## Background
We sell craft kits to primary schools and holiday clubs. Children aged 8 to 12 build them in pairs, then race them across classroom floors until something breaks. We need a kit for a small wooden battery car whose driven wheels look like gears. It should hop along instead of rolling smoothly, and carry a character's face at the front.

## Goals
- The nose rises and falls by at least 6 mm as the car runs.
- It travels at 0.25 to 0.6 m/s on a hard floor.
- One set of cells lasts six hours of running.
- It stays upright on a board tilted 10 degrees any way.
- Children build it with wood glue, a small screwdriver and ordinary classroom supplies. There is no soldering.
- The cells and their holder can be replaced without breaking a glued joint.

## Constraints
- Volume: 2,000 kits a year.
- Cost: at most €7 a kit for parts and making, and €300 in all for tooling.
- Size: the finished car fits a tray compartment 200 mm long, 90 mm wide and 110 mm high, wires included.
- Mass: at most 180 g with cells, as it will fall off desks.
- Supply: 3 V from household alkaline cells, behind a cover that needs a tool.
- Loads: a child's hand pressing down with 40 N, centred across its back; a 10 N knock on the face, toward the tail; a wheel held still with the motor on.
- It should pass the 110 N compression test of EN 71-1.
- Use is indoors and dry.
- The maker is a general model and craft workshop with routers, laser cutters, printers, a vacuum former, saws and small presses. It has the usual suppliers of mouldings, metal parts, fasteners and electrical goods.

## Design

## What the classroom asks of it

Three loads matter: 40 N on the back, 10 N on the face, and the motor's full torque on one held wheel. The tray limits length, width and height. At €7 a kit with €300 for tooling, moulded parts of our own are out. The car is to be wooden, so its shaped pieces come from sheet, and everything electrical must be a stock item.

## Making the nose hop

A cam or a walking leg would lift the nose, but adds moving parts for children to align. I bore the driven wheels off centre instead. Each is 62 mm across, with its drive hole 7.5 mm from its centre.

If both wheels were in step, the shaft would drop to 31 - 7.5 = 23.5 mm, leaving under 6 mm below the chin. Set half a turn apart, one wheel always holds the nose up. The shaft moves between about 31 and 38.5 mm, twice a turn, and the push changes sides, so the car also waddles.

One turn carries it 2 × (π × 31 + 15) = 225 mm. A 90 mm wheel would lift the face above 110 mm and run at 0.65 m/s at the same shaft speed.

## One motor for two wheels

Two motors would cost more and let the wheels drift out of step. One stock TT gear motor with a double shaft drives both: 3 V, 1:48, 125 rpm unloaded. That gives 0.47 m/s at most. A slower 50 rpm version would give 0.19 m/s, below the range.

I estimate that the front wheels carry 0.55 N. The worst lever is the 7.5 mm offset plus half the gap between tooth tips, 5.1 mm, so lifting takes 0.55 × 12.6 = 7 N mm. The motor stalls at 78 N mm, and I estimate 25 as a continuous rating.

## Cells over the tail

Two AAA cells hold about 1 Ah, under seven hours at 0.15 A, with little to spare for stalls. Two C cells would bring the car to some 240 g. Two AA cells hold about 2 Ah and keep it near 150 g.

A battery box laid lengthwise behind the tail would make the car about 210 mm long. It lies on the rear half of the upper deck instead, so most of its weight rests on the trailing wheels and the motor lifts less. I buy it with its switch and screwed cover.

## A body that traps the motor

Two side plates, two decks and a chest plate form a box of 3 mm MDF, 25.2 mm wide. Plywood costs more, and its grain weakens some of the small teeth. MDF stays bare because the car lives indoors.

The sides stand 19.2 mm apart round an 18.8 mm motor case; the decks stand 23 mm apart round its 22.3 mm height. The case's bosses sit in the side plates' shaft holes, and a pip 12 mm behind the shaft sits in a slot. Together with the decks they take the torque, so the motor needs no screws.

The chest plate and face are one piece. The side plates back it up to 24 mm above the shaft. A 10 N knock at 44.5 mm bends it with 10 × 20.5 = 205 N mm. The narrowest section there is 23.8 × 3 mm, which gives 5.7 MPa against about 23 for MDF.

## Wood on a plastic shaft

The held wheel is the hard case for the hubs. The shaft has two flats, 3.7 mm apart and 3.9 mm wide. A 3 mm wheel alone would see 78 × 1.5 / (1.97² × 3) = 10 MPa, about where MDF crushes. A 2 mm spacer glued behind it lengthens the seat to 5 mm and brings that to 6 MPa.

The wheel's bore is 0.05 mm tight across the flats and 0.1 mm loose on the round, so a hand can push it on. A cap glued to its outer face seats on the shaft's end under a 2.2 mm screw. Tightening therefore cannot draw the wheel inward. The spacer runs 0.9 mm from the side plate, and the wheel 1 mm from the chest plate.

## A rear axle from the same sheet

A steel rod would be stronger, but needs collars and a way to grip the wheels. Two identical MDF strips, each slit over half its length, slide together into a cross that keys into both wheels. Lugs outside the side plates keep it captive with 2.8 mm of end play. This serves the price, at a cost in strength.

The cross measures 12.4 mm over its corners in 13.5 mm holes. It is 78 mm long, which uses most of the tray's width to keep the car upright.

A 40 N push lands almost over this axle. Each wheel takes 20 N, 23.4 mm outside its bearing: 468 N mm. Strips 10 mm deep would give a section modulus of 53 mm³ and break at 23 MPa near 100 N, short of the 110 N test. At 12 mm the glued cross has 75 mm³. It sees 6 MPa under the push, and 55 × 23.4 / 75 = 17 MPa at 110 N.

## Cutting to a push fit

Laser cutting needs no tool at 2,000 kits a year. Dies for nine outlines would overrun the tooling budget. Slots are 0.05 mm under the sheet's thickness and 0.1 mm under the tabs' length, so joints hold while the glue dries. Stock sheet varies, so the slot size is reset to each batch. Tabs have 0.3 mm lead-ins.

## Wires and a plug

The socket comes soldered to the motor on short leads. A cable tie holds it under the tail end of the upper deck, where a finger reaches it. The box's leads loop behind the tail into a plug, clear of the turning axle. Leads and contacts are good for 2 A; the motor draws about 1 A stalled. The kit takes alkaline cells only. Yet even these, like any rechargeables a class may load, can drive more than 2 A through a chafed lead and burn a child. So the battery box comes with a resettable fuse, soldered between its switch and the red lead and glued in place. It holds 0.9 A and trips at 1.8 A. A long stall may trip it too; switching off resets it. Replacement boxes need the same fuse.

## Building and mending

Try the motor first. Glue both decks into the left side plate, slide in the motor, tie its socket, then add the right side plate and the chest plate. Each axle strip gets its wheel, and the halves go in from opposite sides. Keep glue out of the bearings, and wax them once it has set.

Spacers and front wheels go on together while their glue is wet, half a turn apart, followed by caps and screws. The loaded box is taped on and plugged in last. Undoing a hub screw frees wheel, spacer and cap as one.

## Check against the brief

- **Hop:** met, 7.5 mm at the shaft.
- **Speed:** upper limit met at 0.47 m/s; the lower limit on worn cells is to be tested.
- **Six hours:** to be tested; about thirteen estimated.
- **10 degree tilt:** to be tested; I estimate tipping at 13 degrees in the worst wheel position.
- **Building without soldering:** met.
- **Replacing cells and holder:** met; the cover's screw is reached from below, behind the tail, and the holder is taped and plugged.
- **Volume:** met, about 40 kits a week by a process without tools.
- **Cost:** the €300 is met, as nothing needs tooling. The €7 isn't shown: not costed. Parts, cutting and our soldering must be priced before release. Laser-cut MDF, one stock motor and the wooden axle serve it.
- **Size:** met, about 177 mm long with the wire loop, 78 wide and 99 high at the top of the hop.
- **Mass:** met, about 150 g estimated. Whether the car survives a fall from a desk is still to be tested.
- **Supply and cover:** met, two AA cells behind a screwed cover.
- **40 N on the back:** met at the rear axle, 6 MPa with the hand right over it; to be tested at the front, where one wheel can carry it all.
- **10 N on the face:** met, 5.7 MPa.
- **Held wheel:** the hub meets it at 6 MPa; motor heating is to be tested.
- **110 N compression:** to be tested. The rear axle sees 17 MPa against 23, but at the front one wheel can carry it all. That puts 110 × 5.5 / 10.2 = 59 MPa on the shaft's flats, close to where acetal yields. A stronger shaft must be settled before release.
- **Indoor use:** met; bare MDF would swell if wetted.

The weak spot is the motor, which is glued in for good. A failed one costs the body.

design.py (build123d, millimetres) builds the pieces and their assembly, and ends with product, the parts list, where each made piece names the folder of its shop programs. Its other words: bodies: what moves as one, the first standing still; joins: how the copies of a body hold; joints: a tree, each at 0 in the pose drawn; holds_by: the pair that keeps a setting, or hand, or load; stops: copies that meet at the end of a range; couples: gears, screws, belts and cables; rolls: how it runs on the floor; cables: drawn only; order: each copy with the way it comes from, and how far; show: about six seconds of the product at work; along: threaded on before the wire is fixed; wobbles: wheels off centre; in_place: wound, tied or threaded where it sits; yearly: how many are made in a year; spec: the ratings, loads, sizes and flows of such a product; drives: what moves each axis; unit: two parts of one bought reducer or screw. Part 1 of 2:

FILE: design.py
"""Hopping car: a laser-cut MDF kit with one gear motor and two off-centre toothed wheels."""
from math import cos, radians, sin, tan

from build123d import *

# Body sizes count from the middle of the drive shaft: x to the left, y to the tail, z up.

# Sheet and fits
SHEET = 3
GRIP = 0.1  # interference along a tab, tongue or wheel seat
LIGHT_GRIP = 0.05  # across the sheet, and across the flats of the motor's shaft
BORE_PLAY = 0.1  # on the round of the motor's shaft
SLOT = SHEET - LIGHT_GRIP  # set SHEET to each batch's measured thickness
TOOTH_R = 0.4

# Body
INNER = 9.6
OUTER = INNER + SHEET
DECK_Z = 11.5  # half the height between the decks
SLOT_Z, SEAT_Z = DECK_Z + SHEET / 2, DECK_Z + SHEET
FRONT_Y = -12.4
FRONT_TAB = (1, 13.5)  # middle and length
UPPER_TABS = [FRONT_TAB, (37.5, 13.5)]
SEAT_TAB = (75.3, 15)
LOWER_TABS = [FRONT_TAB, (57, 15)]
UPPER_END_Y, LOWER_END_Y = 99, 72
TIE_Y, TIE_HOLE_X, TIE_HOLE_D = 92, 3.9, 3.2  # the socket's cable tie, in the upper deck behind the axle
LEAD_IN = 0.3
TONGUE_W, TONGUE_FLAT, TONGUE_OUT, TONGUE_R = 10.5, 1.2, 3, 2

# Side plate
BROW_Z, BROW_R = 30, 6
CREST_TEETH, CREST_PITCH, CREST_TAPER = 12, 5.2, 0.97
CREST_TIP, CREST_TIP_SLOPE = (-2, 33.4), 11.7
CREST_ROOT_Y, CREST_ROOT_SLOPE, CREST_ROOT_AT = -5, 10, 0.42
STEP_Y = 48.7
TAIL_Y, TAIL_TEETH = 101.2, 4
TAIL_TIP, TAIL_STEP, TAIL_NOTCH, TAIL_LAST_NOTCH = (104, 11), (-4, -5.3), (-5.8, -1.6), -0.5
LOBE_R, LOBE_END = 9, 225  # the ring round the rear bearing, and the angle at which it meets the belly
BELLY_Z, BELLY_Y = -17.5, (48, 64)
WAIST_Z, WAIST_Y = -14.5, 36.5
WAIST_FRONT_Y, CHIN_Y, CHIN_R = 23.5, 12, 4
SHAFT_HOLE_D, PIP_SLOT = 7.6, (6, 4.4)  # the slot takes the motor's torque and leaves its length free
HOOK_Y, HOOK_WINDOW = 31.7, (6.5, 6.5)

# Chest plate
HEAD_D, HEAD_Z = 28.2, 44.5
FRILL_TEETH, FRILL_PITCH, FRILL_Z = 5, 4.2, 17.6
FRILL_TIP_X, FRILL_ROOT_X, FRILL_ROOT_R = 14.6, 11, 0.9
CHEST_WAIST, CHEST_BULGE, CHEST_HIP = (13.7, 15.3), (14.4, 2), (13, -14)
CHEST_FOOT_Z, CHEST_HIP_R = -16.5, 4
WINDOW = (8, 7)
EYES, EYE = [(6.2, 48.6)], (2.2, 3)
NOSE_Z, NOSE = 44.4, (2.2, 5.5)
TEMPLES, TEMPLE = [(10.9, 49.1), (10.7, 45)], (2.2, 2.5)

# TT gear motor: case and output shaft
SHAFT_D, SHAFT_FLATS, SHAFT_END = 5.4, 3.7, 18.5  # TT double-flat shaft
FLAT_L = 7  # nearly to the case's boss; the hubs use the outer 5, and nothing seats where the flats end
PILOT_D, PILOT_DEPTH = 1.7, 9  # for ST2.2 screws
CASE_W, CASE_H, CASE_WALL, CASE_R = 18.8, 22.3, 1.2, 4
NOSE_Y, CASE_END_Y, CRADLE_END_Y, CRADLE_W = -11.5, 25.5, 34, 17.4
LUG_L, LUG_W, LUG_H, LUG_R, LUG_HOLE_D = 5.5, 3.2, 5.4, 0.8, 2.8
BOSS_D, PIP_D, BOSS_X, HOOK = 7.2, 4, 11.4, (3, 5)
MOUNT_Y, MOUNT_PITCH, MOUNT_D, PILLAR_D = 20.6, 17.5, 3, 4.6
CASE_SCREW_Y, CASE_SCREW_Z, CASE_SCREW_X, CASE_SCREW_L = 22.4, 4.8, -5, 9.5
ROOM_X = CASE_W / 2 - CASE_WALL
PLAY = 0.1  # inside the bought units

# TT gear motor: four stages, 1:48 in all; the _X sizes are faces along the shaft
MODULE, PINION_TEETH, WHEEL_TEETH, IDLER_TEETH, LAST_TEETH, OUTPUT_TEETH = 0.5, 8, 32, 16, 12, 36
CROWN_X, SECOND_X, THIRD_X, OUTPUT_X = (-4.5, -3.3), (-1.8, 0), (2.8, 4.8), 5.4
CROWN_RIM, HUB_WALL, PINION_L, PIN_D, PIN_L = 1, 0.7, 5, 2, 18.4
PIN_Y = MODULE * (LAST_TEETH + OUTPUT_TEETH) / 2
CROWN_RATIO, IDLER_RATIO, LAST_RATIO = WHEEL_TEETH / PINION_TEETH, WHEEL_TEETH / IDLER_TEETH, OUTPUT_TEETH / LAST_TEETH

# TT gear motor: its size 130 motor and strap
CAN_D, CAN_FLATS, CAN_L, CAN_WALL, END_L, END_WALL = 20, 15, 20, 0.5, 5, 1
BUSH_D, END_BOSS_D, END_BOSS_L = 6, 8, 2
ROTOR_SHAFT_D, COMMUTATOR_D, ROTOR_D, ROTOR_L, ROTOR_AT, POLES, POLE_GAP = 2, 3.6, 12.6, 12, 3.5, 3, (5, 1.5)
AIR_GAP, MAGNET_EDGE = 0.4, 3.5
TAG_Z, TAG_L, TAG_W, TAG_T = 7, 3, 2, 0.3
STRAP_W, STRAP_T, STRAP_R, STRAP_AT = 9, 0.7, 1, 2
MOTOR_L = CAN_L + END_L
TAG_X, TAG_Y = (COMMUTATOR_D + TAG_T) / 2, CASE_END_Y + MOTOR_L + TAG_L
PINION_AT = PIN_Y + MODULE * WHEEL_TEETH / 2 - CASE_END_Y - PINION_L / 2

# Front wheels
WHEEL_D, TEETH, TIP_W = 62, 14, 3.7
VEE_D, ROOT_R = 41.6, 1.2  # where neighbouring flanks meet, and the radius that fills that corner
HOLES, HOLE_D, HOLE_CIRCLE_D = 7, 4.4, 36.2
THROW = 7.5  # from the drive hole to the wheel's centre; the two wheels stand half a turn apart
CAP_D, SCREW_HOLE_D = 16, 2.4
SPACER_D, SPACER_T = 12, 2  # 2 mm MDF, glued to the wheel as its hub
SCREW_D, SCREW_L, SCREW_HEAD_D, SCREW_HEAD_H, SCREW_HEAD_R = 2.2, 9.5, 4.2, 1.8, 1  # ST2.2 pan head
SCREW_TIP, SCREW_RECESS = (0.2, 1.8), (2.2, 0.5, 2)
# The screw clamps the cap on the shaft's end, and wheel and spacer are glued to the cap, so tightening moves nothing inward.
WHEEL_X = SHAFT_END - SHEET  # 1 clear of the chest plate
SPACER_X = WHEEL_X - SPACER_T  # 0.9 clear of the side plate

# Rear axle
AXLE_Y, AXLE_Z, AXLE_HOLE_D = 82.2, -9.4, 13.5
AXLE_L, AXLE_W, AXLE_SEAT_W, AXLE_SHOULDER, AXLE_END_R = 78, 12, 8, 33, 1.5
STOP_L, STOP_W, STOP_R = 3, 15.6, 0.8
AXLE_FLOAT = 2.8  # end play between the lugs, shared evenly by both sides
STOP_X = OUTER + AXLE_FLOAT / 2
REAR_D = 37
SPOKES, SPOKE_IN_R, SPOKE_OUT_R, SPOKE_GAP_W = 7, 5.8, 12, 5.2

# Battery box; its own sizes count from the middle of its lower front edge
BOX_L, BOX_W, BOX_H, BOX_R, BOX_EDGE_R, BOX_SEAM = 68, 33, 19, 3, 0.5, 9.3
BOX_PLAY = 0.3
BOX_Y = STEP_Y + BOX_PLAY
BOX_WALL, FRONT_WALL_Y, SADDLES_Y, SADDLE_Z = 1.2, 2.6, (17, 45), 11.5
LATCH_W, LATCH_H, LATCH_Z, LATCH_BARB = 10.5, 2.4, 4.2, 0.5
GATE_D, GATE_DEPTH, GATE_Z = 2, 0.2, 14  # the moulding's gate dimple
CELL_D, CELL_L, CELL_EDGE, CELL_PIP = 14.3, 50.3, 0.4, (5.1, 1.2)  # IEC LR6 (AA)
BAY_D, CELL_X, CELL_Z = 14.7, 7.5, BOX_H / 2  # takes the largest LR6, 14.5 across
PLATE_T, PLATE_H, PLATE_R, BUTTON_D, BUTTON_H = 0.3, 9, 1, 4, 0.8
SPRING_D, SPRING_TIP_D, SPRING_WIRE, SPRING_L = 8, 5, 0.5, 4.5  # as fitted, 9 long when free
BULKHEAD_Y = FRONT_WALL_Y + 2 * PLATE_T + BUTTON_H + CELL_L + SPRING_L
KNOB, KNOB_H, KNOB_R, KNOB_X, KNOB_Y, KNOB_TRAVEL = 3, 3.3, 0.3, 2, 63.3, 5
SWITCH, SWITCH_PIN = (11, 4.6, 5), (1, 0.3, 3)
FUSE, FUSE_R, FUSE_X, FUSE_Z = (12, 7, 3.1), 1.5, -7.2, 5.9
FUSE_Y = BULKHEAD_Y + FRONT_WALL_Y - BOX_WALL - PLAY  # the back of the bulkhead
FUSE_LEG, FUSE_PITCH, FUSE_LEG_X = 0.6, 5.1, -0.6
FUSE_LEG_Y = KNOB_Y - (SWITCH_PIN[1] + FUSE_LEG) / 2  # against the switch's pin
COVER_SCREW_X, COVER_SCREW_Y, COVER_SCREW_Z, COVER_SCREW_L = 12.4, 63.4, 2, 6.5
RED_EXIT, BLACK_EXIT = (-12, 11.5), (-CELL_X, 13.8)
LEAD_D = 1.3
TAPE, TAPE_Y = (18, 40, 1.1), 70  # thicker than the tie's strap, which passes under the box

# JST PH plug and in-line socket, 2 poles at 2 mm; their sizes count from the socket's mouth, with z toward the tail
SOCKET_W, SOCKET_H, SOCKET_L, SOCKET_R = 6, 4.8, 10, 0.3
PLUG_NOSE, PLUG_GRIP, PLUG_KEY_W = (4.6, 3.2, 4.8), (5.8, 4.5, 2), 1
BUMP_R, BUMP_OUT, BUMP_Z, BUMP_WINDOW = 0.8, 0.35, -2, 1.4  # the plug's friction latch
CONTACT_PITCH, CONTACT_D, CONTACT_SLIT, CONTACT_PIN_D, CONTACT_PIN_L = 2, 1.5, 0.3, 0.5, 3.4
CONTACTS = [(side * CONTACT_PITCH / 2, 0) for side in (-1, 1)]  # red, black
SOCKET_Z = DECK_Z - SOCKET_H / 2
TIE_W, TIE_T, TIE_R, TIE_HEAD = 2.5, 1, 0.2, (3.5, 4.5, 3.5)  # 2.5 mm cable tie, its tail cut off

PITCH, WHEEL_ANGLE, AXLE_ANGLE = 6.2, 31, 18
SHAFT_HEIGHT = REAR_D / 2 + AXLE_Y * sin(radians(PITCH)) - AXLE_Z * cos(radians(PITCH))

BASE = (Align.CENTER, Align.CENTER, Align.MIN)
HUNG = (Align.CENTER, Align.CENTER, Align.MAX)


def corners_at(sketch, points):
    """The sketch's corners that lie at the given points."""
    return [v for v in sketch.vertices() if any(abs(v.X - x) + abs(v.Y - y) < 1e-3 for x, y in points)]


def both_sides(points):
    return [(side * x, z) for x, z in points for side in (1, -1)]


def flatted_round(d, flats):
    """A circle with two flats, which face along x."""
    with BuildSketch(mode=Mode.PRIVATE) as section:
        Circle(d / 2)
        Rectangle(flats, d, mode=Mode.INTERSECT)
    return section.sketch


def crest_points():
    """Tips and roots of the saw teeth, which get smaller toward the tail."""
    tips, roots, y = [], [], CREST_TIP[0]
    for k in range(CREST_TEETH):
        pitch = CREST_PITCH * CREST_TAPER**k
        root_y = y + CREST_ROOT_AT * pitch
        tips.append((y, CREST_TIP[1] - (y - CREST_TIP[0]) * tan(radians(CREST_TIP_SLOPE))))
        roots.append((root_y, BROW_Z - (root_y - CREST_ROOT_Y) * tan(radians(CREST_ROOT_SLOPE))))
        y += pitch
    roots[-1] = (STEP_Y, roots[-1][1])
    return tips, roots


def make_side_plate():
    tips, roots = crest_points()
    tail_tips = [(TAIL_TIP[0] + k * TAIL_STEP[0], TAIL_TIP[1] + k * TAIL_STEP[1]) for k in range(TAIL_TEETH)]
    tail_roots = [(y + TAIL_NOTCH[0], z + TAIL_NOTCH[1]) for y, z in tail_tips[:-1]]
    tail_roots.append((AXLE_Y + LOBE_R, tail_tips[-1][1] + TAIL_LAST_NOTCH))
    lobe_start = (AXLE_Y + LOBE_R, AXLE_Z)
    lobe_end = (AXLE_Y + LOBE_R * cos(radians(LOBE_END)), AXLE_Z + LOBE_R * sin(radians(LOBE_END)))
    brow, chin = (FRONT_Y, BROW_Z), (FRONT_Y, BELLY_Z)
    with BuildPart() as plate:
        with BuildSketch() as outline:
            with BuildLine():
                Polyline((CHIN_Y, BELLY_Z), chin, brow, (CREST_ROOT_Y, BROW_Z),
                         *[p for pair in zip(tips, roots) for p in pair], (STEP_Y, SEAT_Z), (TAIL_Y, SEAT_Z),
                         *[p for pair in zip(tail_tips, tail_roots) for p in pair], lobe_start)
                TangentArc(lobe_start, lobe_end, tangent=(0, -1))
                TangentArc((BELLY_Y[1], BELLY_Z), lobe_end, tangent=(1, 0))
                Line((BELLY_Y[1], BELLY_Z), (BELLY_Y[0], BELLY_Z))
                TangentArc((BELLY_Y[0], BELLY_Z), (WAIST_Y, WAIST_Z), tangent=(-1, 0))
                Line((WAIST_Y, WAIST_Z), (WAIST_FRONT_Y, WAIST_Z))
                TangentArc((CHIN_Y, BELLY_Z), (WAIST_FRONT_Y, WAIST_Z), tangent=(1, 0))
            make_face()
            fillet(corners_at(outline, [brow]), BROW_R)
            fillet(corners_at(outline, [chin]), CHIN_R)
            fillet(corners_at(outline, tips + tail_tips + tail_roots[:-1]), TOOTH_R)
            # Slots for the decks, and an open notch in the battery seat
            for z, tabs in ((SLOT_Z, UPPER_TABS), (-SLOT_Z, LOWER_TABS)):
                for y, length in tabs:
                    with Locations((y, z)):
                        Rectangle(length - GRIP, SLOT, mode=Mode.SUBTRACT)
            with Locations((SEAT_TAB[0], SLOT_Z)):
                Rectangle(SEAT_TAB[1] - GRIP, SHEET, mode=Mode.SUBTRACT)
            # Seats for the gear motor's boss, pip and strap hook
            Circle(SHAFT_HOLE_D / 2, mode=Mode.SUBTRACT)
            with Locations((PIN_Y, 0)):
                SlotOverall(*PIP_SLOT, mode=Mode.SUBTRACT)
            with Locations((HOOK_Y, 0)):
                Rectangle(*HOOK_WINDOW, mode=Mode.SUBTRACT)
            # Rear axle bearing
            with Locations((AXLE_Y, AXLE_Z)):
                Circle(AXLE_HOLE_D / 2, mode=Mode.SUBTRACT)
        extrude(amount=SHEET, dir=(0, 0, 1))
    return plate.part


def deck_outline(tabs, end_y):
    """A deck with tabs for both sides and a rounded tongue for the chest plate."""
    chest_y = FRONT_Y - SHEET
    left, right = both_sides([(TONGUE_W / 2, chest_y - TONGUE_FLAT)])
    with BuildSketch(mode=Mode.PRIVATE) as outline:
        with BuildLine():
            Polyline(right, (right[0], FRONT_Y), (-INNER, FRONT_Y), (-INNER, end_y), (INNER, end_y), (INNER, FRONT_Y), (left[0], FRONT_Y), left)
            ThreePointArc(left, (0, chest_y - TONGUE_OUT), right)
        make_face()
        fillet(corners_at(outline, [left, right]), TONGUE_R)
        for y, length in tabs:
            with Locations((0, y)):
                Rectangle(2 * OUTER, length)
        chamfer([v for v in outline.vertices() if abs(v.X) > OUTER - LEAD_IN], LEAD_IN)
    return outline.sketch


def make_upper_deck():
    with BuildPart() as deck:
        extrude(deck_outline([*UPPER_TABS, SEAT_TAB], UPPER_END_Y), SHEET, dir=(0, 0, 1))
        with Locations(*both_sides([(TIE_HOLE_X, TIE_Y)])):
            Hole(TIE_HOLE_D / 2)
    return deck.part


def make_lower_deck():
    with BuildPart() as deck:
        extrude(deck_outline(LOWER_TABS, LOWER_END_Y), SHEET, dir=(0, 0, 1))
    return deck.part


def make_chest_plate():
    tips = [(FRILL_TIP_X, FRILL_Z + k * FRILL_PITCH) for k in range(FRILL_TEETH)]
    roots = [(FRILL_ROOT_X, z + FRILL_PITCH / 2) for _, z in tips]
    with BuildPart() as plate:
        with BuildSketch() as outline:
            with BuildLine():
                TangentArc((0, CHEST_FOOT_Z), CHEST_HIP, tangent=(1, 0))
                ThreePointArc(CHEST_HIP, CHEST_BULGE, CHEST_WAIST)
                Polyline(CHEST_WAIST, *[p for pair in zip(tips, roots) for p in pair], (0, HEAD_Z))
                mirror(about=Plane.YZ)
            make_face()
            fillet(corners_at(outline, both_sides([CHEST_HIP])), CHEST_HIP_R)
            fillet(corners_at(outline, both_sides(tips)), TOOTH_R)
            fillet(corners_at(outline, both_sides(roots[:-1])), FRILL_ROOT_R)
            with Locations((0, HEAD_Z)):
                Circle(HEAD_D / 2)
            # Slots for the decks' tongues, and the window for the gear motor's lug
            with Locations((0, SLOT_Z), (0, -SLOT_Z)):
                Rectangle(TONGUE_W - GRIP, SLOT, mode=Mode.SUBTRACT)
            Rectangle(*WINDOW, mode=Mode.SUBTRACT)
            # Eyes, nose and temples
            for spots, (w, h) in ((both_sides(EYES), EYE), ([(0, NOSE_Z)], NOSE), (both_sides(TEMPLES), TEMPLE)):
                with Locations(*spots):
                    Ellipse(w / 2, h / 2, mode=Mode.SUBTRACT)
        extrude(amount=SHEET, dir=(0, 0, 1))
    return plate.part


def make_front_wheel():
    """Built about its centre; the drive hole lies toward one tooth."""
    with BuildPart() as wheel:
        with BuildSketch() as outline:
            tooth = [Vector(TIP_W / 2, WHEEL_D / 2), Vector(-TIP_W / 2, WHEEL_D / 2), Vector(0, VEE_D / 2).rotate(Axis.Z, 180 / TEETH)]
            Polygon(*[p.rotate(Axis.Z, k * 360 / TEETH) for k in range(TEETH) for p in tooth], align=None)
            fillet(outline.vertices().sort_by_distance((0, 0, 0))[:TEETH], ROOT_R)
            with PolarLocations(HOLE_CIRCLE_D / 2, HOLES, start_angle=-90):
                Circle(HOLE_D / 2, mode=Mode.SUBTRACT)
            with Locations((0, THROW)):  # grips the TT shaft by its flats only, so that a hand pushes it on
                add(flatted_round(SHAFT_D + BORE_PLAY, SHAFT_FLATS - LIGHT_GRIP), mode=Mode.SUBTRACT)
        extrude(amount=SHEET)
    return wheel.part


def make_wheel_spacer():
    """Lengthens the wheel's seat on the flats to 5, which bears a stalled motor at 6 MPa."""
    with BuildPart() as spacer:
        with BuildSketch():
            Circle(SPACER_D / 2)
            add(flatted_round(SHAFT_D + BORE_PLAY, SHAFT_FLATS), mode=Mode.SUBTRACT)  # slides onto the TT shaft, snug on its flats
        extrude(amount=SPACER_T)
    return spacer.part


def make_hub_cap():
    with BuildPart() as cap:
        with BuildSketch():
            Circle(CAP_D / 2)
            Circle(SCREW_HOLE_D / 2, mode=Mode.SUBTRACT)
        extrude(amount=SHEET)
    return cap.part


def make_axle_strip():
    """Stop lugs on one half, and a slit for its twin in the other."""
    with BuildPart() as strip:
        with BuildSketch() as outline:
            RectangleRounded(AXLE_L, AXLE_SEAT_W, AXLE_END_R)
            Rectangle(2 * AXLE_SHOULDER, AXLE_W)
            with Locations((-STOP_X - STOP_L / 2, 0)):
                RectangleRounded(STOP_L, STOP_W, STOP_R)
            Rectangle(AXLE_L, SLOT, align=(Align.MIN, Align.CENTER), mode=Mode.SUBTRACT)
            chamfer(corners_at(outline, [(AXLE_L / 2, SLOT / 2), (AXLE_L / 2, -SLOT / 2)]), LEAD_IN)
        extrude(amount=SHEET)
    return strip.part


def make_rear_wheel():
    with BuildPart() as wheel:
        with BuildSketch():
            Circle(REAR_D / 2)
            with PolarLocations(0, SPOKES, start_angle=90):
                Polygon((SPOKE_IN_R, 0), (SPOKE_OUT_R, -SPOKE_GAP_W / 2), (SPOKE_OUT_R, SPOKE_GAP_W / 2),
                        align=None, mode=Mode.SUBTRACT)
            Rectangle(AXLE_SEAT_W - GRIP, SLOT, mode=Mode.SUBTRACT)
            Rectangle(SLOT, AXLE_SEAT_W - GRIP, mode=Mode.SUBTRACT)
        extrude(amount=SHEET)
    return wheel.part


# Bought: the gear motor. Its case, gears and shaft lie as the side plates do, with z along the shaft.

def gear_case():
    """Both halves of the gearbox, with the nose lug and the motor's cradle."""
    mounts = [(MOUNT_Y, side * MOUNT_PITCH / 2) for side in (1, -1)]
    screws = [(CASE_SCREW_Y, side * CASE_SCREW_Z) for side in (1, -1)]
    with BuildPart(mode=Mode.PRIVATE) as case:
        with BuildSketch() as outline:
            with Locations((NOSE_Y, 0)):
                Rectangle(CASE_END_Y - NOSE_Y, CASE_H, align=(Align.MIN, Align.CENTER))
            fillet(outline.vertices().group_by(Axis.X)[0], CASE_R)
        extrude(amount=CASE_W / 2, both=True)
        with BuildSketch():
            offset(outline.sketch, -CASE_WALL)
            with Locations(*mounts, *screws):
                Circle(PILLAR_D / 2, mode=Mode.SUBTRACT)
        extrude(amount=ROOM_X, both=True, mode=Mode.SUBTRACT)
        with BuildSketch() as lug:
            with Locations((NOSE_Y, 0)):
                Rectangle(LUG_L, LUG_H, align=(Align.MAX, Align.CENTER))
            fillet(lug.vertices().group_by(Axis.X)[0], LUG_R)
            with Locations((NOSE_Y - LUG_L / 2, 0)):
                Circle(LUG_HOLE_D / 2, mode=Mode.SUBTRACT)
        extrude(amount=LUG_W / 2, both=True)
        with BuildSketch(Plane.YZ.offset(CASE_END_Y)):
            add(flatted_round(CASE_H, CRADLE_W), rotation=90)
            add(flatted_round(CAN_D, CAN_FLATS), rotation=90, mode=Mode.SUBTRACT)
        extrude(amount=CRADLE_END_Y - CASE_END_Y)
        with BuildSketch(Plane.YZ.offset(CASE_END_Y)):
            Circle(BUSH_D / 2)
        extrude(amount=-CASE_WALL, mode=Mode.SUBTRACT)
        for face in (Plane.XY, Plane.XY.rotated((180, 0, 0))):
            with Locations(face.offset(CASE_W / 2)):
                Cylinder(BOSS_D / 2, BOSS_X - CASE_W / 2, align=BASE)
            with Locations(face.offset(CRADLE_W / 2)), Locations((HOOK_Y, 0)):
                Box(*HOOK, BOSS_X - CRADLE_W / 2, align=BASE)
        with Locations((PIN_Y, 0, CASE_W / 2)):
            Cylinder(PIP_D / 2, BOSS_X - CASE_W / 2, align=BASE)
        Hole((SHAFT_D + PLAY) / 2)
        with Locations((PIN_Y, 0)):
            Cylinder(PIN_D / 2, PIN_L, mode=Mode.SUBTRACT)
        with Locations(*mounts):
            Hole(MOUNT_D / 2)
        with Locations(*screws):
            Cylinder(SCREW_D / 2, 2 * ROOM_X, mode=Mode.SUBTRACT)
            Cylinder(SCREW_HOLE_D / 2, CASE_W, align=HUNG, mode=Mode.SUBTRACT)
    return case.part


def make_gear_case_left():
    with BuildPart() as half:
        add(gear_case())
        split(bisect_by=Plane.XY, keep=Keep.TOP)
    return half.part


def make_gear_case_right():
    with BuildPart() as half:
        add(gear_case())
        split(bisect_by=Plane.XY, keep=Keep.BOTTOM)
        with Locations(*[(CASE_SCREW_Y, side * CASE_SCREW_Z, CASE_SCREW_X) for side in (1, -1)]):
            Cylinder(SCREW_HEAD_D / 2 + PLAY, CASE_W, align=HUNG, mode=Mode.SUBTRACT)
    return half.part


def pitch_radius(teeth):
    # The bought gears are drawn without teeth, just inside their pitch circles
    return MODULE * teeth / 2 - PLAY / 2


def gear_stack(bore, *steps):
    """A compound gear from (radius, from, to) steps, free to turn on a shaft of that bore."""
    with BuildPart(mode=Mode.PRIVATE) as gear:
        for radius, z0, z1 in steps:
            with Locations((0, 0, z0)):
                Cylinder(radius, z1 - z0, align=BASE)
        Hole((bore + PLAY) / 2)
    return gear.part


def make_crown_gear():
    rim = pitch_radius(WHEEL_TEETH)
    with BuildPart() as gear:
        add(gear_stack(PIN_D, (PIN_D / 2 + HUB_WALL, PLAY - ROOM_X, THIRD_X[0] - PLAY), (rim + CROWN_RIM / 2, *CROWN_X),
                       (pitch_radius(IDLER_TEETH), CROWN_X[1], SECOND_X[1])))
        with BuildSketch(Plane.XY.offset(CROWN_X[1])):
            Circle(rim + CROWN_RIM / 2)
            Circle(rim - CROWN_RIM / 2, mode=Mode.SUBTRACT)
        extrude(amount=-MODULE * PINION_TEETH / 2 - CROWN_X[1])
    return gear.part


def make_second_gear():
    with BuildPart() as gear:
        add(gear_stack(SHAFT_D, (SHAFT_D / 2 + HUB_WALL, PLAY - ROOM_X, SECOND_X[0]), (pitch_radius(WHEEL_TEETH), *SECOND_X),
                       (pitch_radius(IDLER_TEETH), SECOND_X[1], OUTPUT_X - PLAY)))
    return gear.part


def make_third_gear():
    with BuildPart() as gear:
        add(gear_stack(PIN_D, (pitch_radius(WHEEL_TEETH), *THIRD_X), (pitch_radius(LAST_TEETH), THIRD_X[1], ROOM_X - PLAY)))
    return gear.part


def make_gear_pin():
    with BuildPart() as pin:
        Cylinder(PIN_D / 2, PIN_L)
    return pin.part


def make_output_shaft():
    ends = (0, 0, SHAFT_END), (0, 0, -SHAFT_END)
    with BuildPart() as shaft:
        Cylinder(SHAFT_D / 2, 2 * SHAFT_END)
        chamfer(shaft.edges().filter_by(GeomType.CIRCLE), LEAD_IN)
        with Locations(*ends), GridLocations(SHAFT_FLATS + SHAFT_D, 0, 2, 1):
            Box(SHAFT_D, SHAFT_D, 2 * FLAT_L, mode=Mode.SUBTRACT)
        with Locations((0, 0, OUTPUT_X)):
            Cylinder(pitch_radius(OUTPUT_TEETH), ROOM_X - PLAY - OUTPUT_X, align=BASE)
        with Locations(*ends):
            Cylinder(PILOT_D / 2, 2 * PILOT_DEPTH, mode=Mode.SUBTRACT)
    return shaft.part


# The motor's parts count from the can's front face, with z toward the tail.

def make_motor_can():
    with BuildPart() as can:
        extrude(flatted_round(CAN_D, CAN_FLATS), CAN_L)
        with BuildSketch(Plane.XY.offset(CAN_WALL)):
            add(flatted_round(CAN_D - 2 * CAN_WALL, CAN_FLATS - 2 * CAN_WALL))
        extrude(amount=CAN_L, mode=Mode.SUBTRACT)
        Cylinder(BUSH_D / 2, CASE_WALL, align=HUNG)
        Hole((ROTOR_SHAFT_D + PLAY / 2) / 2)
    return can.part


def make_motor_magnet():
    with BuildPart() as magnet:
        with BuildSketch(Plane.XY.offset(ROTOR_AT)):
            Circle(CAN_D / 2 - CAN_WALL)
            Circle(ROTOR_D / 2 + AIR_GAP, mode=Mode.SUBTRACT)
            with Locations((0, MAGNET_EDGE)):
                Rectangle(ROTOR_D, CAN_D, align=(Align.CENTER, Align.MIN), mode=Mode.INTERSECT)
        extrude(amount=ROTOR_L)
    return magnet.part


def make_motor_brush():
    """A leaf that bears on the commutator and ends outside in a solder tag."""
    with BuildPart() as brush:
        with Locations((TAG_X, -TAG_W / 2, CAN_L + END_WALL)):
            Box(TAG_T, TAG_Z + TAG_W / 2, TAG_W, align=(Align.CENTER, Align.MIN, Align.MIN))
        with Locations((TAG_X, TAG_Z, CAN_L + END_WALL)):
            Box(TAG_T, TAG_W, END_L - END_WALL + TAG_L, align=BASE)
    return brush.part


def make_motor_cap():
    with BuildPart() as cap:
        with BuildSketch(Plane.XY.offset(CAN_L)):
            add(flatted_round(CAN_D, CAN_FLATS))
        extrude(amount=END_L)
        with Locations((0, 0, MOTOR_L)):
            Cylinder(END_BOSS_D / 2, END_BOSS_L, align=BASE)
        with Locations((0, 0, CAN_L)):
            Cylinder(TAG_Z - TAG_W / 2, END_L - END_WALL, align=BASE, mode=Mode.SUBTRACT)
        with PolarLocations(0, 2):
            add(make_motor_brush(), mode=Mode.SUBTRACT)
        with Locations((0, 0, MOTOR_L + END_BOSS_L)):
            Hole((ROTOR_SHAFT_D + PLAY / 2) / 2)
    return cap.part


def make_motor_rotor():
    """Shaft, three-pole armature and commutator."""
    with BuildPart() as rotor:
        with BuildSketch(Plane.XY.offset(ROTOR_AT)):
            Circle(ROTOR_D / 2)
            with PolarLocations(ROTOR_D / 2, POLES):
                Rectangle(*POLE_GAP, mode=Mode.SUBTRACT)
        extrude(amount=ROTOR_L)
        for d, z0, z1 in ((ROTOR_SHAFT_D, PINION_AT, MOTOR_L + END_BOSS_L), (COMMUTATOR_D, CAN_WALL + PLAY, MOTOR_L - END_WALL - PLAY)):
            with Locations((0, 0, z0)):
                Cylinder(d / 2, z1 - z0, align=BASE)
    return rotor.part


def make_motor_pinion():
    with BuildPart() as pinion:
        with BuildSketch(Plane.XY.offset(PINION_AT)):
            Circle(pitch_radius(PINION_TEETH))
            Circle(ROTOR_SHAFT_D / 2, mode=Mode.SUBTRACT)
        extrude(amount=PINION_L)
    return pinion.part


def make_motor_strap():
    """A band round the motor's end, hooked to both sides of the cradle."""
    with BuildPart() as strap:
        with BuildSketch(Plane.XZ) as band:
            with Locations((0, STRAP_AT)):
                Rectangle(CRADLE_W + 2 * STRAP_T, MOTOR_L + STRAP_T - STRAP_AT, align=(Align.CENTER, Align.MIN))
            fillet(band.vertices().group_by(Axis.Y)[-1], STRAP_R + STRAP_T)
            RectangleRounded(CRADLE_W, 2 * MOTOR_L, STRAP_R, mode=Mode.SUBTRACT)
        extrude(amount=STRAP_W / 2, both=True)
        with Locations((0, 0, HOOK_Y - CASE_END_Y)):
            Box(2 * BOSS_X, HOOK[1], HOOK[0], mode=Mode.SUBTRACT)
        Hole(END_BOSS_D / 2)
    return strap.part


def tapping_screw(length):
    rim = (SCREW_HEAD_D / 2, SCREW_HEAD_H)
    with BuildPart() as screw:
        with BuildSketch(Plane.XZ) as section:
            Polygon((0, -length), (SCREW_TIP[0], -length), (SCREW_D / 2, SCREW_TIP[1] - length), (SCREW_D / 2, 0),
                    (SCREW_HEAD_D / 2, 0), rim, (0, SCREW_HEAD_H), align=None)
            fillet(corners_at(section.sketch_local, [rim]), SCREW_HEAD_R)
        revolve(axis=Axis.Z)
        with Locations((0, 0, SCREW_HEAD_H)), PolarLocations(0, 2, angular_range=180):
            Box(*SCREW_RECESS, mode=Mode.SUBTRACT)
    return screw.part


def make_hub_screw():
    return tapping_screw(SCREW_L)


def make_case_screw():
    return tapping_screw(CASE_SCREW_L)


def make_cover_screw():
    return tapping_screw(COVER_SCREW_L)


# Bought: the battery box, lying switch up.

def box_shell():
    with BuildPart(mode=Mode.PRIVATE) as shell:
        with BuildSketch(Plane.XZ):
            RectangleRounded(BOX_W, BOX_H, BOX_R, align=(Align.CENTER, Align.MIN))
        extrude(amount=-BOX_L)
        fillet(shell.edges().group_by(Axis.Y)[0] + shell.edges().group_by(Axis.Y)[-1], BOX_EDGE_R)
        with BuildSketch(Plane.XZ.offset(-BOX_WALL)), Locations((0, BOX_H / 2)):
            RectangleRounded(BOX_W - 2 * BOX_WALL, BOX_H - 2 * BOX_WALL, BOX_R - BOX_WALL)
        extrude(amount=2 * BOX_WALL - BOX_L, mode=Mode.SUBTRACT)
    return shell.part


def make_battery_tray():
    top, room_w = BOX_H - BOX_WALL, BOX_W - 2 * BOX_WALL
    from_front = (Align.CENTER, Align.MIN, Align.MIN)
    with BuildPart() as tray:
        add(box_shell())
        split(bisect_by=Plane.XY.offset(BOX_SEAM), keep=Keep.TOP)
        # Walls that carry the contacts and locate the cover
        with Locations((0, BOX_WALL + PLAY, BOX_R), (0, BULKHEAD_Y, BOX_R)):
            Box(room_w - 2 * PLAY, FRONT_WALL_Y - BOX_WALL - PLAY, top - BOX_R, align=from_front)
        # Saddles for the cells
        with Locations(*[(0, y, SADDLE_Z) for y in SADDLES_Y]):
            Box(room_w, BOX_WALL, top - SADDLE_Z, align=BASE)
        with BuildSketch(Plane.XZ.offset(-FRONT_WALL_Y)), Locations((CELL_X, CELL_Z), (-CELL_X, CELL_Z)):
            Circle(BAY_D / 2)
        extrude(amount=FRONT_WALL_Y - BULKHEAD_Y, mode=Mode.SUBTRACT)
        # Barb for the cover's window
        with BuildSketch(Plane.YZ), Locations((BOX_WALL + PLAY, LATCH_Z + LATCH_H / 2 - PLAY)):
            Polygon((0, 0), (-LATCH_BARB - PLAY, 0), (0, 2 * PLAY - LATCH_H), align=None)
        extrude(amount=LATCH_W / 2 - BOX_PLAY, both=True)
        # Gate dimple in the front face
        with BuildSketch(Plane.XZ), Locations((0, GATE_Z)):
            Circle(GATE_D / 2)
        extrude(amount=-GATE_DEPTH, mode=Mode.SUBTRACT)
        # Boss for the cover screw
        with Locations((COVER_SCREW_X, COVER_SCREW_Y, COVER_SCREW_Z + BOX_WALL)):
            Cylinder(SCREW_D, top - COVER_SCREW_Z - BOX_WALL, align=BASE)
            Cylinder(PILOT_D / 2, PILOT_DEPTH, align=BASE, mode=Mode.SUBTRACT)
        with Locations((KNOB_X + KNOB_TRAVEL / 2, KNOB_Y, BOX_H)):
            Box(KNOB + KNOB_TRAVEL, KNOB + BOX_PLAY, 2 * BOX_WALL, mode=Mode.SUBTRACT)
        with BuildSketch(Plane.XZ.offset(-BOX_L)), Locations(RED_EXIT, BLACK_EXIT):
            Circle(LEAD_D / 2 + PLAY)
        extrude(amount=BOX_WALL, mode=Mode.SUBTRACT)
        add(make_plus_contact(), mode=Mode.SUBTRACT)
        add(make_minus_contact(), mode=Mode.SUBTRACT)
    return tray.part


def make_battery_cover():
    with BuildPart() as cover:
        add(box_shell())
        split(bisect_by=Plane.XY.offset(BOX_SEAM), keep=Keep.BOTTOM)
        with Locations((0, 0, LATCH_Z)):
            Box(LATCH_W, 2 * BOX_WALL, LATCH_H, mode=Mode.SUBTRACT)
        with Locations(*[(0, y, BOX_WALL) for y in SADDLES_Y]):
            Box(3 * CELL_X, BOX_WALL, CELL_Z - BAY_D / 2 - BOX_WALL, align=BASE)
        with Locations((COVER_SCREW_X, COVER_SCREW_Y, 0)):
            with Locations((0, 0, BOX_WALL)):
                Cylinder(SCREW_HEAD_D / 2 + BOX_WALL - 2 * PLAY, COVER_SCREW_Z, align=BASE)
            Cylinder(SCREW_HEAD_D / 2 + PLAY, COVER_SCREW_Z, align=BASE, mode=Mode.SUBTRACT)
            Hole(SCREW_HOLE_D / 2)
    return cover.part


def make_link_contact():
    """Joins the cells in series at the front of the box."""
    with BuildPart() as link:
        with BuildSketch(Plane.XZ.offset(-FRONT_WALL_Y)), Locations((0, CELL_Z)):
            RectangleRounded(2 * CELL_X + PLATE_H, PLATE_H, PLATE_R)
        extrude(amount=-PLATE_T)
        with BuildSketch(Plane.XZ.offset(-FRONT_WALL_Y - PLATE_T)), Locations((-CELL_X, CELL_Z)):
            Circle(BUTTON_D / 2)
        extrude(amount=-BUTTON_H)
    return link.part


def make_plus_contact():
    """Its tag passes the bulkhead and is soldered to the switch."""
    with BuildPart() as contact:
        with BuildSketch(Plane.XZ.offset(-BULKHEAD_Y)), Locations((CELL_X, CELL_Z)):
            RectangleRounded(PLATE_H, PLATE_H, PLATE_R)
        extrude(amount=PLATE_T)
        with BuildSketch(Plane.XZ.offset(PLATE_T - BULKHEAD_Y)), Locations((CELL_X, CELL_Z)):
            Circle(BUTTON_D / 2)
        extrude(amount=BUTTON_H)
        with Locations((KNOB_X + KNOB_TRAVEL, BULKHEAD_Y, RED_EXIT[1])):
            Box(TAG_W, KNOB_Y - SWITCH_PIN[1] / 2 - BULKHEAD_Y, PLATE_T, align=(Align.CENTER, Align.MIN, Align.CENTER))
    return contact.part


def make_minus_contact():
    """Its tag passes the bulkhead and takes the black lead."""
    with BuildPart() as contact:
        with BuildSketch(Plane.XZ.offset(-BULKHEAD_Y)), Locations((-CELL_X, CELL_Z)):
            RectangleRounded(PLATE_H, PLATE_H, PLATE_R)
        extrude(amount=PLATE_T)
        with Locations((BLACK_EXIT[0], BULKHEAD_Y, BLACK_EXIT[1])):
            Box(TAG_W, TAG_L, PLATE_T, align=(Align.CENTER, Align.MIN, Align.CENTER))
    return contact.part


def make_cell_spring():
    # The conical coil is drawn as its envelope
    with BuildPart() as spring:
        Cone(SPRING_D / 2, SPRING_TIP_D / 2, SPRING_L, align=BASE)
        Cone(SPRING_D / 2 - SPRING_WIRE, SPRING_TIP_D / 2 - SPRING_WIRE, SPRING_L, align=BASE, mode=Mode.SUBTRACT)
    return spring.part


def make_switch_body():
    with BuildPart() as body:
        with Locations((KNOB_X + KNOB_TRAVEL / 2, KNOB_Y, BOX_H - BOX_WALL)):
            Box(*SWITCH, align=HUNG)
            Box(KNOB + KNOB_TRAVEL, KNOB + PLAY, 2 * KNOB, mode=Mode.SUBTRACT)
            with Locations((0, 0, -SWITCH[2])), GridLocations(KNOB_TRAVEL, 0, 2, 1):
                Box(*SWITCH_PIN, align=HUNG)
    return body.part


def make_switch_knob():
    with BuildPart() as knob:
        with Locations((KNOB_X, KNOB_Y, BOX_H - BOX_WALL - KNOB + PLAY / 2)):
            Box(KNOB, KNOB, KNOB + BOX_WALL + KNOB_H, align=BASE)
        fillet(knob.edges().group_by(Axis.Z)[-1], KNOB_R)
    return knob.part


def make_fuse():
    """Lies behind the bulkhead; one leg is soldered to the switch, and the other takes the red lead."""
    with BuildPart() as fuse:
        with BuildSketch(Plane.XZ.offset(-FUSE_Y)), Locations((FUSE_X, FUSE_Z)):
            RectangleRounded(FUSE[0], FUSE[1], FUSE_R)
        extrude(amount=-FUSE[2])
        for x, z in ((KNOB_X, FUSE_Z - FUSE_PITCH / 2), (FUSE_LEG_X, FUSE_Z + FUSE_PITCH / 2)):
            with Locations((x, FUSE_LEG_Y, z)):
                Box(x - FUSE_X, FUSE_LEG, FUSE_LEG, align=(Align.MAX, Align.CENTER, Align.MIN))
                Box(FUSE_LEG, FUSE_LEG, RED_EXIT[1] + FUSE_LEG / 2 - z, align=BASE)
    return fuse.part


def make_cell():
    with BuildPart() as cell:
        Cylinder(CELL_D / 2, CELL_L - CELL_PIP[1], align=BASE)
        chamfer(cell.edges().filter_by(GeomType.CIRCLE), CELL_EDGE)
        Cylinder(CELL_PIP[0] / 2, CELL_L, align=BASE)
    return cell.part


# Bought: the socket on the motor's leads, and the plug on the battery box's.

def make_socket_pin():
    """A crimp barrel for the lead, and the pin that stands in the socket's mouth."""
    with BuildPart() as pin:
        with Locations((0, 0, -PLUG_NOSE[2])):
            Cylinder(CONTACT_D / 2, SOCKET_L - PLUG_NOSE[2], align=HUNG)
            Cylinder(CONTACT_PIN_D / 2, CONTACT_PIN_L, align=BASE)
    return pin.part


def make_socket_housing():
    with BuildPart() as housing:
        with BuildSketch():
            RectangleRounded(SOCKET_W, SOCKET_H, SOCKET_R)
        extrude(amount=-SOCKET_L)
        # Mouth, with a slot for the plug's key and windows for its latch
        with BuildSketch():
            Rectangle(PLUG_NOSE[0] + PLAY, PLUG_NOSE[1] + PLAY)
            Rectangle(PLUG_KEY_W + PLAY, SOCKET_H, align=(Align.CENTER, Align.MIN))
        extrude(amount=-PLUG_NOSE[2], mode=Mode.SUBTRACT)
        with Locations((0, 0, BUMP_Z)):
            Box(SOCKET_W, BUMP_WINDOW, BUMP_WINDOW, mode=Mode.SUBTRACT)
        with Locations(*CONTACTS):
            Hole(CONTACT_D / 2)
    return housing.part


def make_plug_contact():
    """Crimped on the lead, and slit into two jaws that spring onto the pin."""
    with BuildPart() as contact, Locations((0, 0, -PLUG_NOSE[2])):
        Cylinder(CONTACT_D / 2, PLUG_NOSE[2] + PLUG_GRIP[2], align=BASE)
        Cylinder((CONTACT_PIN_D - LIGHT_GRIP) / 2, PLUG_NOSE[2], align=BASE, mode=Mode.SUBTRACT)
        Box(CONTACT_D, CONTACT_SLIT, PLUG_NOSE[2], align=BASE, mode=Mode.SUBTRACT)
    return contact.part


def make_plug_housing():
    with BuildPart() as housing:
        Box(*PLUG_NOSE, align=HUNG)
        chamfer(housing.edges().group_by(Axis.Z)[0], LEAD_IN)
        Box(PLUG_KEY_W, PLUG_GRIP[1] / 2, PLUG_NOSE[2] - 2 * LEAD_IN, align=(Align.CENTER, Align.MIN, Align.MAX))
        Box(*PLUG_GRIP, align=BASE)
        with BuildSketch(Plane.XZ), Locations(*both_sides([(PLUG_NOSE[0] / 2 + BUMP_OUT - BUMP_R, BUMP_Z)])):
            Circle(BUMP_R)
        extrude(amount=BUMP_WINDOW / 2 - PLAY, both=True)
        with Locations(*CONTACTS):
            Hole(CONTACT_D / 2)
    return housing.part


def make_cable_tie():
    """Drawn tight round the socket and the bar between the upper deck's holes."""
    height = SHEET + SOCKET_H
    with BuildPart() as tie:
        with BuildSketch(Plane.XZ), Locations((0, -height / 2)):
            RectangleRounded(SOCKET_W + 2 * TIE_T, height + 2 * TIE_T, TIE_R + TIE_T)
            RectangleRounded(SOCKET_W, height, TIE_R, mode=Mode.SUBTRACT)
        extrude(amount=TIE_W / 2, both=True)
        with Locations((SOCKET_W / 2, 0, -SHEET)):
            Box(*TIE_HEAD, align=(Align.MIN, Align.CENTER, Align.MAX))
    return tie.part


def make_foam_tape():
    with BuildPart() as tape:
        Box(*TAPE, align=BASE)
    return tape.part


# Places
BODY = Pos(0, 0, SHAFT_HEIGHT) * Rot(-PITCH, 0, 0)
SIDEWAYS = BODY * Location(Plane.YZ)  # z across the body
SHAFT = SIDEWAYS * Rot(0, 0, -WHEEL_ANGLE)
AXLE = SIDEWAYS * Pos(AXLE_Y, AXLE_Z) * Rot(0, 0, -AXLE_ANGLE)
MOTOR = BODY * Pos(0, CASE_END_Y, 0) * Rot(-90, 0, 0)
BOX = BODY * Pos(0, BOX_Y, SEAT_Z + TAPE[2])
RIGHT, LEFT = Rot(0, 180, 0), Rot(0, 0, 180)  # outward along the shaft, half a turn apart
TO_TAIL, TO_NOSE = Rot(-90, 0, 0), Rot(90, 0, 0)
SOCKET = BODY * Pos(0, UPPER_END_Y, SOCKET_Z) * TO_TAIL


def point(place, *xyz):
    return list((place * Pos(*xyz)).position)


def way(*xyz):
    return list(Vector(*xyz).normalized().rotate(Axis.X, -PITCH))

if __name__ == "__main__":
    side_plate, front_wheel, wheel_spacer, hub_cap = make_side_plate(), make_front_wheel(), make_wheel_spacer(), make_hub_cap()
    axle_strip, rear_wheel, hub_screw, case_screw = make_axle_strip(), make_rear_wheel(), make_hub_screw(), make_case_screw()
    magnet, brush, spring, cell = make_motor_magnet(), make_motor_brush(), make_cell_spring(), make_cell()
    socket_pin, plug_contact = make_socket_pin(), make_plug_contact()
    assembly = Compound(children=[
        SIDEWAYS * Pos(0, 0, -OUTER) * side_plate,  # Side plate-1
        SIDEWAYS * Pos(0, 0, INNER) * side_plate,  # Side plate-2
        BODY * Pos(0, 0, DECK_Z) * make_upper_deck(),  # Upper deck-1
        BODY * Pos(0, 0, -SEAT_Z) * make_lower_deck(),  # Lower deck-1
        BODY * Pos(0, FRONT_Y, 0) * TO_NOSE * make_chest_plate(),  # Chest plate-1
        *[SHAFT * side * Pos(0, 0, SPACER_X) * wheel_spacer for side in (RIGHT, LEFT)],  # Wheel spacer
        *[SHAFT * side * Pos(0, -THROW, WHEEL_X) * front_wheel for side in (RIGHT, LEFT)],  # Front wheel
        *[SHAFT * side * Pos(0, 0, SHAFT_END) * hub_cap for side in (RIGHT, LEFT)],  # Hub cap
        *[SHAFT * side * Pos(0, 0, SHAFT_END + SHEET) * hub_screw for side in (RIGHT, LEFT)],  # Hub screw
        AXLE * Rot(0, -90, 0) * Pos(0, 0, -SHEET / 2) * axle_strip,  # Axle strip-1
        AXLE * Rot(0, 0, 90) * Rot(0, 90, 0) * Pos(0, 0, -SHEET / 2) * axle_strip,  # Axle strip-2
        *[AXLE * side * Pos(0, 0, AXLE_SHOULDER) * rear_wheel for side in (RIGHT, LEFT)],  # Rear wheel
        SIDEWAYS * make_gear_case_left(),  # Gear case left-1
        SIDEWAYS * make_gear_case_right(),  # Gear case right-1
        *[SIDEWAYS * Pos(CASE_SCREW_Y, side * CASE_SCREW_Z, CASE_SCREW_X) * RIGHT * case_screw for side in (1, -1)],  # Case screw
        SIDEWAYS * Pos(PIN_Y, 0) * make_gear_pin(),  # Gear pin-1
        SIDEWAYS * Pos(PIN_Y, 0) * make_crown_gear(),  # Crown gear-1
        SIDEWAYS * make_second_gear(),  # Second gear-1
        SIDEWAYS * Pos(PIN_Y, 0) * make_third_gear(),  # Third gear-1
        SHAFT * make_output_shaft(),  # Output shaft-1
        MOTOR * make_motor_can(),  # Motor can-1
        *[MOTOR * Rot(0, 0, turn) * magnet for turn in (0, 180)],  # Motor magnet
        MOTOR * make_motor_cap(),  # Motor cap-1
        *[MOTOR * Rot(0, 0, turn) * brush for turn in (0, 180)],  # Motor brush
        MOTOR * make_motor_rotor(),  # Motor rotor-1
        MOTOR * make_motor_pinion(),  # Motor pinion-1
        MOTOR * make_motor_strap(),  # Motor strap-1
        SOCKET * make_socket_housing(),  # Socket housing-1
        *[SOCKET * Pos(*at) * socket_pin for at in CONTACTS],  # Socket pin
        SOCKET * make_plug_housing(),  # Plug housing-1
        *[SOCKET * Pos(*at) * plug_contact for at in CONTACTS],  # Plug contact
        BODY * Pos(0, TIE_Y, SEAT_Z) * make_cable_tie(),  # Cable tie-1
        BODY * Pos(0, TAPE_Y, SEAT_Z) * make_foam_tape(),  # Foam tape-1
        BOX * make_battery_tray(),  # Battery tray-1
        BOX * make_battery_cover(),  # Battery cover-1
        BOX * Pos(COVER_SCREW_X, COVER_SCREW_Y, COVER_SCREW_Z) * RIGHT * make_cover_screw(),  # Cover screw-1
        BOX * make_link_contact(),  # Link contact-1
        BOX * make_plus_contact(),  # Plus contact-1
        BOX * make_minus_contact(),  # Minus contact-1
        BOX * Pos(CELL_X, FRONT_WALL_Y + PLATE_T, CELL_Z) * TO_TAIL * spring,  # Cell spring-1
        BOX * Pos(-CELL_X, BULKHEAD_Y - PLATE_T, CELL_Z) * TO_NOSE * spring,  # Cell spring-2
        BOX * Pos(CELL_X, FRONT_WALL_Y + PLATE_T + SPRING_L, CELL_Z) * TO_TAIL * cell,  # Cell-1
        BOX * Pos(-CELL_X, BULKHEAD_Y - PLATE_T - SPRING_L, CELL_Z) * TO_NOSE * cell,  # Cell-2
        BOX * make_switch_body(),  # Switch body-1
        BOX * make_switch_knob(),  # Switch knob-1
        BOX * make_fuse(),  # Fuse-1
    ])

GEAR_MOTOR = "TT gear motor 3 V 125 rpm, size 130 motor with 1:48 gearbox and double shaft"
BATTERY_BOX = "battery box 2 x AA, 3 V, with slide switch, cover and 100 mm leads"
MOTOR_SOCKET = "JST PH in-line socket, 2 poles, 2 A, on 40 mm leads"
BOX_PLUG = "JST PHR-2 plug, 2 poles, 2 A"
WOOD = ["Side plate", "Upper deck", "Lower deck", "Chest plate", "Front wheel", "Wheel spacer", "Hub cap", "Axle strip", "Rear wheel"]
MOTOR_PARTS = {  # material, finish, grams
    "Gear case left": ("ABS", "#d6d22e plastic", 3.2),
    "Gear case right": ("ABS", "#d6d22e plastic", 3.2),
    "Case screw": ("steel", "zinc steel", 0.4),
    "Gear pin": ("steel", "steel", 0.5),
    "Crown gear": ("acetal (POM)", "white plastic", 0.8),
    "Second gear": ("acetal (POM)", "white plastic", 0.7),
    "Third gear": ("acetal (POM)", "white plastic", 0.7),
    "Output shaft": ("acetal (POM)", "white plastic", 1.8),
    "Motor can": ("steel", "zinc steel", 6),
    "Motor magnet": ("ferrite", "dark grey", 2.5),
    "Motor cap": ("PA6", "white plastic", 1.1),
    "Motor brush": ("phosphor bronze", "brass", 0.07),
    "Motor rotor": ("steel", "copper", 9),
    "Motor pinion": ("acetal (POM)", "white plastic", 0.06),
    "Motor strap": ("PVC", "clear", 0.5),
}
BOX_PARTS = {
    "Battery tray": ("ABS", "#1c1e1d plastic", 7),
    "Battery cover": ("ABS", "#1c1e1d plastic", 5),
    "Link contact": ("steel", "nickel", 0.6),
    "Plus contact": ("steel", "nickel", 0.3),
    "Minus contact": ("steel", "nickel", 0.2),
    "Cell spring": ("spring steel", "nickel", 0.2),
    "Switch body": ("steel", "nickel", 0.8),
    "Switch knob": ("acetal (POM)", "black plastic", 0.1),
}
SOCKET_PARTS = {"Socket housing": ("PA6", "white plastic", 0.2), "Socket pin": ("brass", "tin", 0.05)}
PLUG_PARTS = {"Plug housing": ("PA6", "white plastic", 0.1), "Plug contact": ("phosphor bronze", "tin", 0.05)}
RED, BLACK = "#c4122f plastic", "black plastic"


def unit(name, parts):
    return {part: {"bought": name, "material": material, "finish": finish, "grams": grams} for part, (material, finish, grams) in parts.items()}


def hinge(name, at, axis=(1, 0, 0)):
    return {"name": name, "type": "hinge", "on": "body", "moves": name, "at": at, "axis": way(*axis)}


def lead(finish, *points):
    return {"d": LEAD_D, "finish": finish, "through": [["body", point(BODY, *at), way(*toward)] for at, toward in points]}


def in_box(x, y, z):
    return x, BOX_Y + y, SEAT_Z + TAPE[2] + z


def on_contact(pole, along):
    return CONTACTS[pole][0], UPPER_END_Y + along, SOCKET_Z


product = {
    "name": "Hopping gear-wheel car, laser-cut MDF kit",
    "yearly": 2000,
    "pieces": {
        **{name: {"folder": name.lower().replace(" ", "_"), "material": "MDF", "finish": "MDF"} for name in WOOD},
        **unit(GEAR_MOTOR, MOTOR_PARTS),
        **unit(BATTERY_BOX, BOX_PARTS),
        **unit(MOTOR_SOCKET, SOCKET_PARTS),
        **unit(BOX_PLUG, PLUG_PARTS),
        "Hub screw": {"bought": "TAPPING 2.2x9.5", "finish": "zinc steel"},
        "Cover screw": {"bought": "TAPPING 2.2x6.5", "finish": "zinc steel"},
        "Cell": {"bought": "CELL AA", "grams": 23},
        "Fuse": {"bought": "resettable fuse, holds 0.9 A, trips at 1.8 A, radial leads", "material": "epoxy", "finish": "#c98a1b plastic", "grams": 0.4},
        "Cable tie": {"bought": "cable tie 2.5 x 100", "material": "PA6", "finish": "black plastic", "grams": 0.1},
        "Foam tape": {"bought": "double-sided foam tape 18 x 40 x 1.1", "material": "foam", "finish": "black foam", "grams": 0.2},
    },
    "bodies": {
        "body": ["Side plate-1"],
        "drive": ["Output shaft-1", *[f"{name}-{k}" for name in ("Wheel spacer", "Front wheel", "Hub cap", "Hub screw") for k in (1, 2)]],
        "rear axle": ["Axle strip-1", "Axle strip-2", "Rear wheel-1", "Rear wheel-2"],
        "third gear": ["Third gear-1"],
        "second gear": ["Second gear-1"],
        "crown gear": ["Crown gear-1"],
        "rotor": ["Motor rotor-1", "Motor pinion-1"],
        "switch": ["Switch knob-1"],
    },
    "joins": [
        # Every tab and tongue is pressed in with wood glue
        *[[deck, plate, how] for deck in ("Upper deck-1", "Lower deck-1")
          for plate in ("Side plate-1", "Side plate-2", "Chest plate-1") for how in ("press", "glue")],
        # Spacer, wheel and cap are glued face to face, and come off as one. The flats carry the torque; the hub screw,
        # which forms its own thread, only holds the cap on the shaft's end (0.05 N m, 8 MPa under the cap)
        *[[f"{name}-{k}", f"Front wheel-{k}", "glue"] for name in ("Wheel spacer", "Hub cap") for k in (1, 2)],
        *[[f"Front wheel-{k}", "Output shaft-1", "press"] for k in (1, 2)],
        # The strips are glued along both slits and into both wheels: one cross, captive between its lugs,
        # which bears 40 N on the box at 6 MPa
        *[["Axle strip-1", "Axle strip-2", how] for how in ("press", "glue")],
        *[[f"Rear wheel-{k}", f"Axle strip-{j}", how] for k in (1, 2) for j in (1, 2) for how in ("press", "glue")],
        *[["Cable tie-1", piece, "tie"] for piece in ("Upper deck-1", "Socket housing-1")],
        ["Plug housing-1", "Socket housing-1", "snap"],
        ["Battery cover-1", "Battery tray-1", "snap"],
        ["Fuse-1", "Battery tray-1", "glue"],
        ["Foam tape-1", "Upper deck-1", "glue"],
        ["Foam tape-1", "Battery cover-1", "glue"],
    ],
    "joints": [
        hinge("drive", point(BODY, 0, 0, 0)),
        hinge("rear axle", point(BODY, 0, AXLE_Y, AXLE_Z)),
        hinge("third gear", point(BODY, 0, PIN_Y, 0)),
        hinge("second gear", point(BODY, 0, 0, 0)),
        hinge("crown gear", point(BODY, 0, PIN_Y, 0)),
        hinge("rotor", point(MOTOR, 0, 0, CAN_L / 2), (0, 1, 0)),
        # The bought switch's own detent holds the knob; it isn't drawn
        {"name": "switch", "type": "slide", "on": "body", "moves": "switch", "at": point(BOX, KNOB_X, KNOB_Y, BOX_H), "axis": [1, 0, 0],
         "range": [0, KNOB_TRAVEL], "holds_by": ["Switch knob-1", "Switch body-1"]},
    ],
    "stops": [{"joint": "switch", "at": at, "between": ["Switch knob-1", "Switch body-1"]} for at in (0, KNOB_TRAVEL)],
    "couples": [
        {"follows": "third gear", "drive": "drive", "ratio": -LAST_RATIO, "between": ["Third gear-1", "Output shaft-1"], "unit": True},
        {"follows": "second gear", "drive": "third gear", "ratio": -IDLER_RATIO, "between": ["Second gear-1", "Third gear-1"], "unit": True},
        {"follows": "crown gear", "drive": "second gear", "ratio": -IDLER_RATIO, "between": ["Crown gear-1", "Second gear-1"], "unit": True},
        {"follows": "rotor", "drive": "crown gear", "ratio": CROWN_RATIO, "between": ["Motor pinion-1", "Crown gear-1"], "unit": True},
    ],
    # At the shaft on 3 V: 125 rpm unloaded (0.47 m/s) and 0.8 kgf cm at most. The rated torque is an estimate, a third
    # of that; lifting the nose takes 0.007 N m.
    "drives": [{"joint": "drive", "by": ["Motor can-1", "Motor rotor-1"], "rated": 0.025, "peak": 0.078, "speed": 750}],
    "rolls": {"along": [0, -1, 0], "driven_by": "drive", "wobbles": True,
              "wheels": [["drive", "Front wheel-1"], ["drive", "Front wheel-2"], ["rear axle", "Rear wheel-1"], ["rear axle", "Rear wheel-2"]]},
    # One rail: 3 V from two AA cells in series, 0.15 A running and 1 A stalled.
    # Plus contact, slide switch, fuse, red lead, plug and socket, motor, and back by the black lead to the minus contact;
    # leads (26 AWG) and contacts bear 2 A.
    # The switch is the motor's driver and its only stop; there is no board, brake or sensor.
    # The fuse holds 0.9 A and trips at 1.8 A; use alkaline cells.
    # The socket is tied under the upper deck: the motor's short leads pass 8 above the axle, and the box's loop hangs behind it.
    "cables": [
        lead(RED,
             (in_box(FUSE_LEG_X, FUSE_LEG_Y, RED_EXIT[1]), (-1, -0.3, 0)),
             (in_box(-5, KNOB_Y - 1.5, RED_EXIT[1]), (-1, 0, 0)),
             (in_box(-10.3, KNOB_Y + 0.2, RED_EXIT[1]), (-1, 1, 0)),
             (in_box(RED_EXIT[0], BOX_L - BOX_WALL / 2, RED_EXIT[1]), (-0.1, 1, 0)),
             ((-17.5, 128, 26.5), (-0.6, 1, -0.3)),
             ((-23.5, 134.5, 13), (-0.1, 0.1, -1)),
             ((-17, 124, -4.5), (0.6, -1, -0.6)),
             ((-4.5, 112, -9.5), (0.8, -1, 0.2)),
             ((-1, 107.5, 2), (0, 0, 1)),
             (on_contact(0, PLUG_GRIP[2]), (0, -1, 0))),
        lead(BLACK,
             (in_box(BLACK_EXIT[0], BULKHEAD_Y + TAG_L, BLACK_EXIT[1]), (0, 1, 0)),
             (in_box(BLACK_EXIT[0], BOX_L, BLACK_EXIT[1]), (0, 1, 0)),
             ((-12, 129, 28.5), (-0.6, 1, -0.2)),
             ((-18, 137, 15.5), (0, 0, -1)),
             ((-12.5, 126, -3), (0.4, -1, -0.8)),
             ((-2, 113.5, -12), (0.7, -1, 0)),
             ((1.5, 107.5, 2), (0, 0, 1)),
             (on_contact(1, PLUG_GRIP[2]), (0, -1, 0))),
        lead(RED, (on_contact(0, -SOCKET_L), (0, -1, 0)), ((-3, 70, 3), (0, -1, 0)), ((-TAG_X, TAG_Y, TAG_Z), (0, -1, 0))),
        lead(BLACK, (on_contact(1, -SOCKET_L), (0, -1, 0)), ((TAG_X, TAG_Y, -TAG_Z), (0, -1, 0))),
    ],
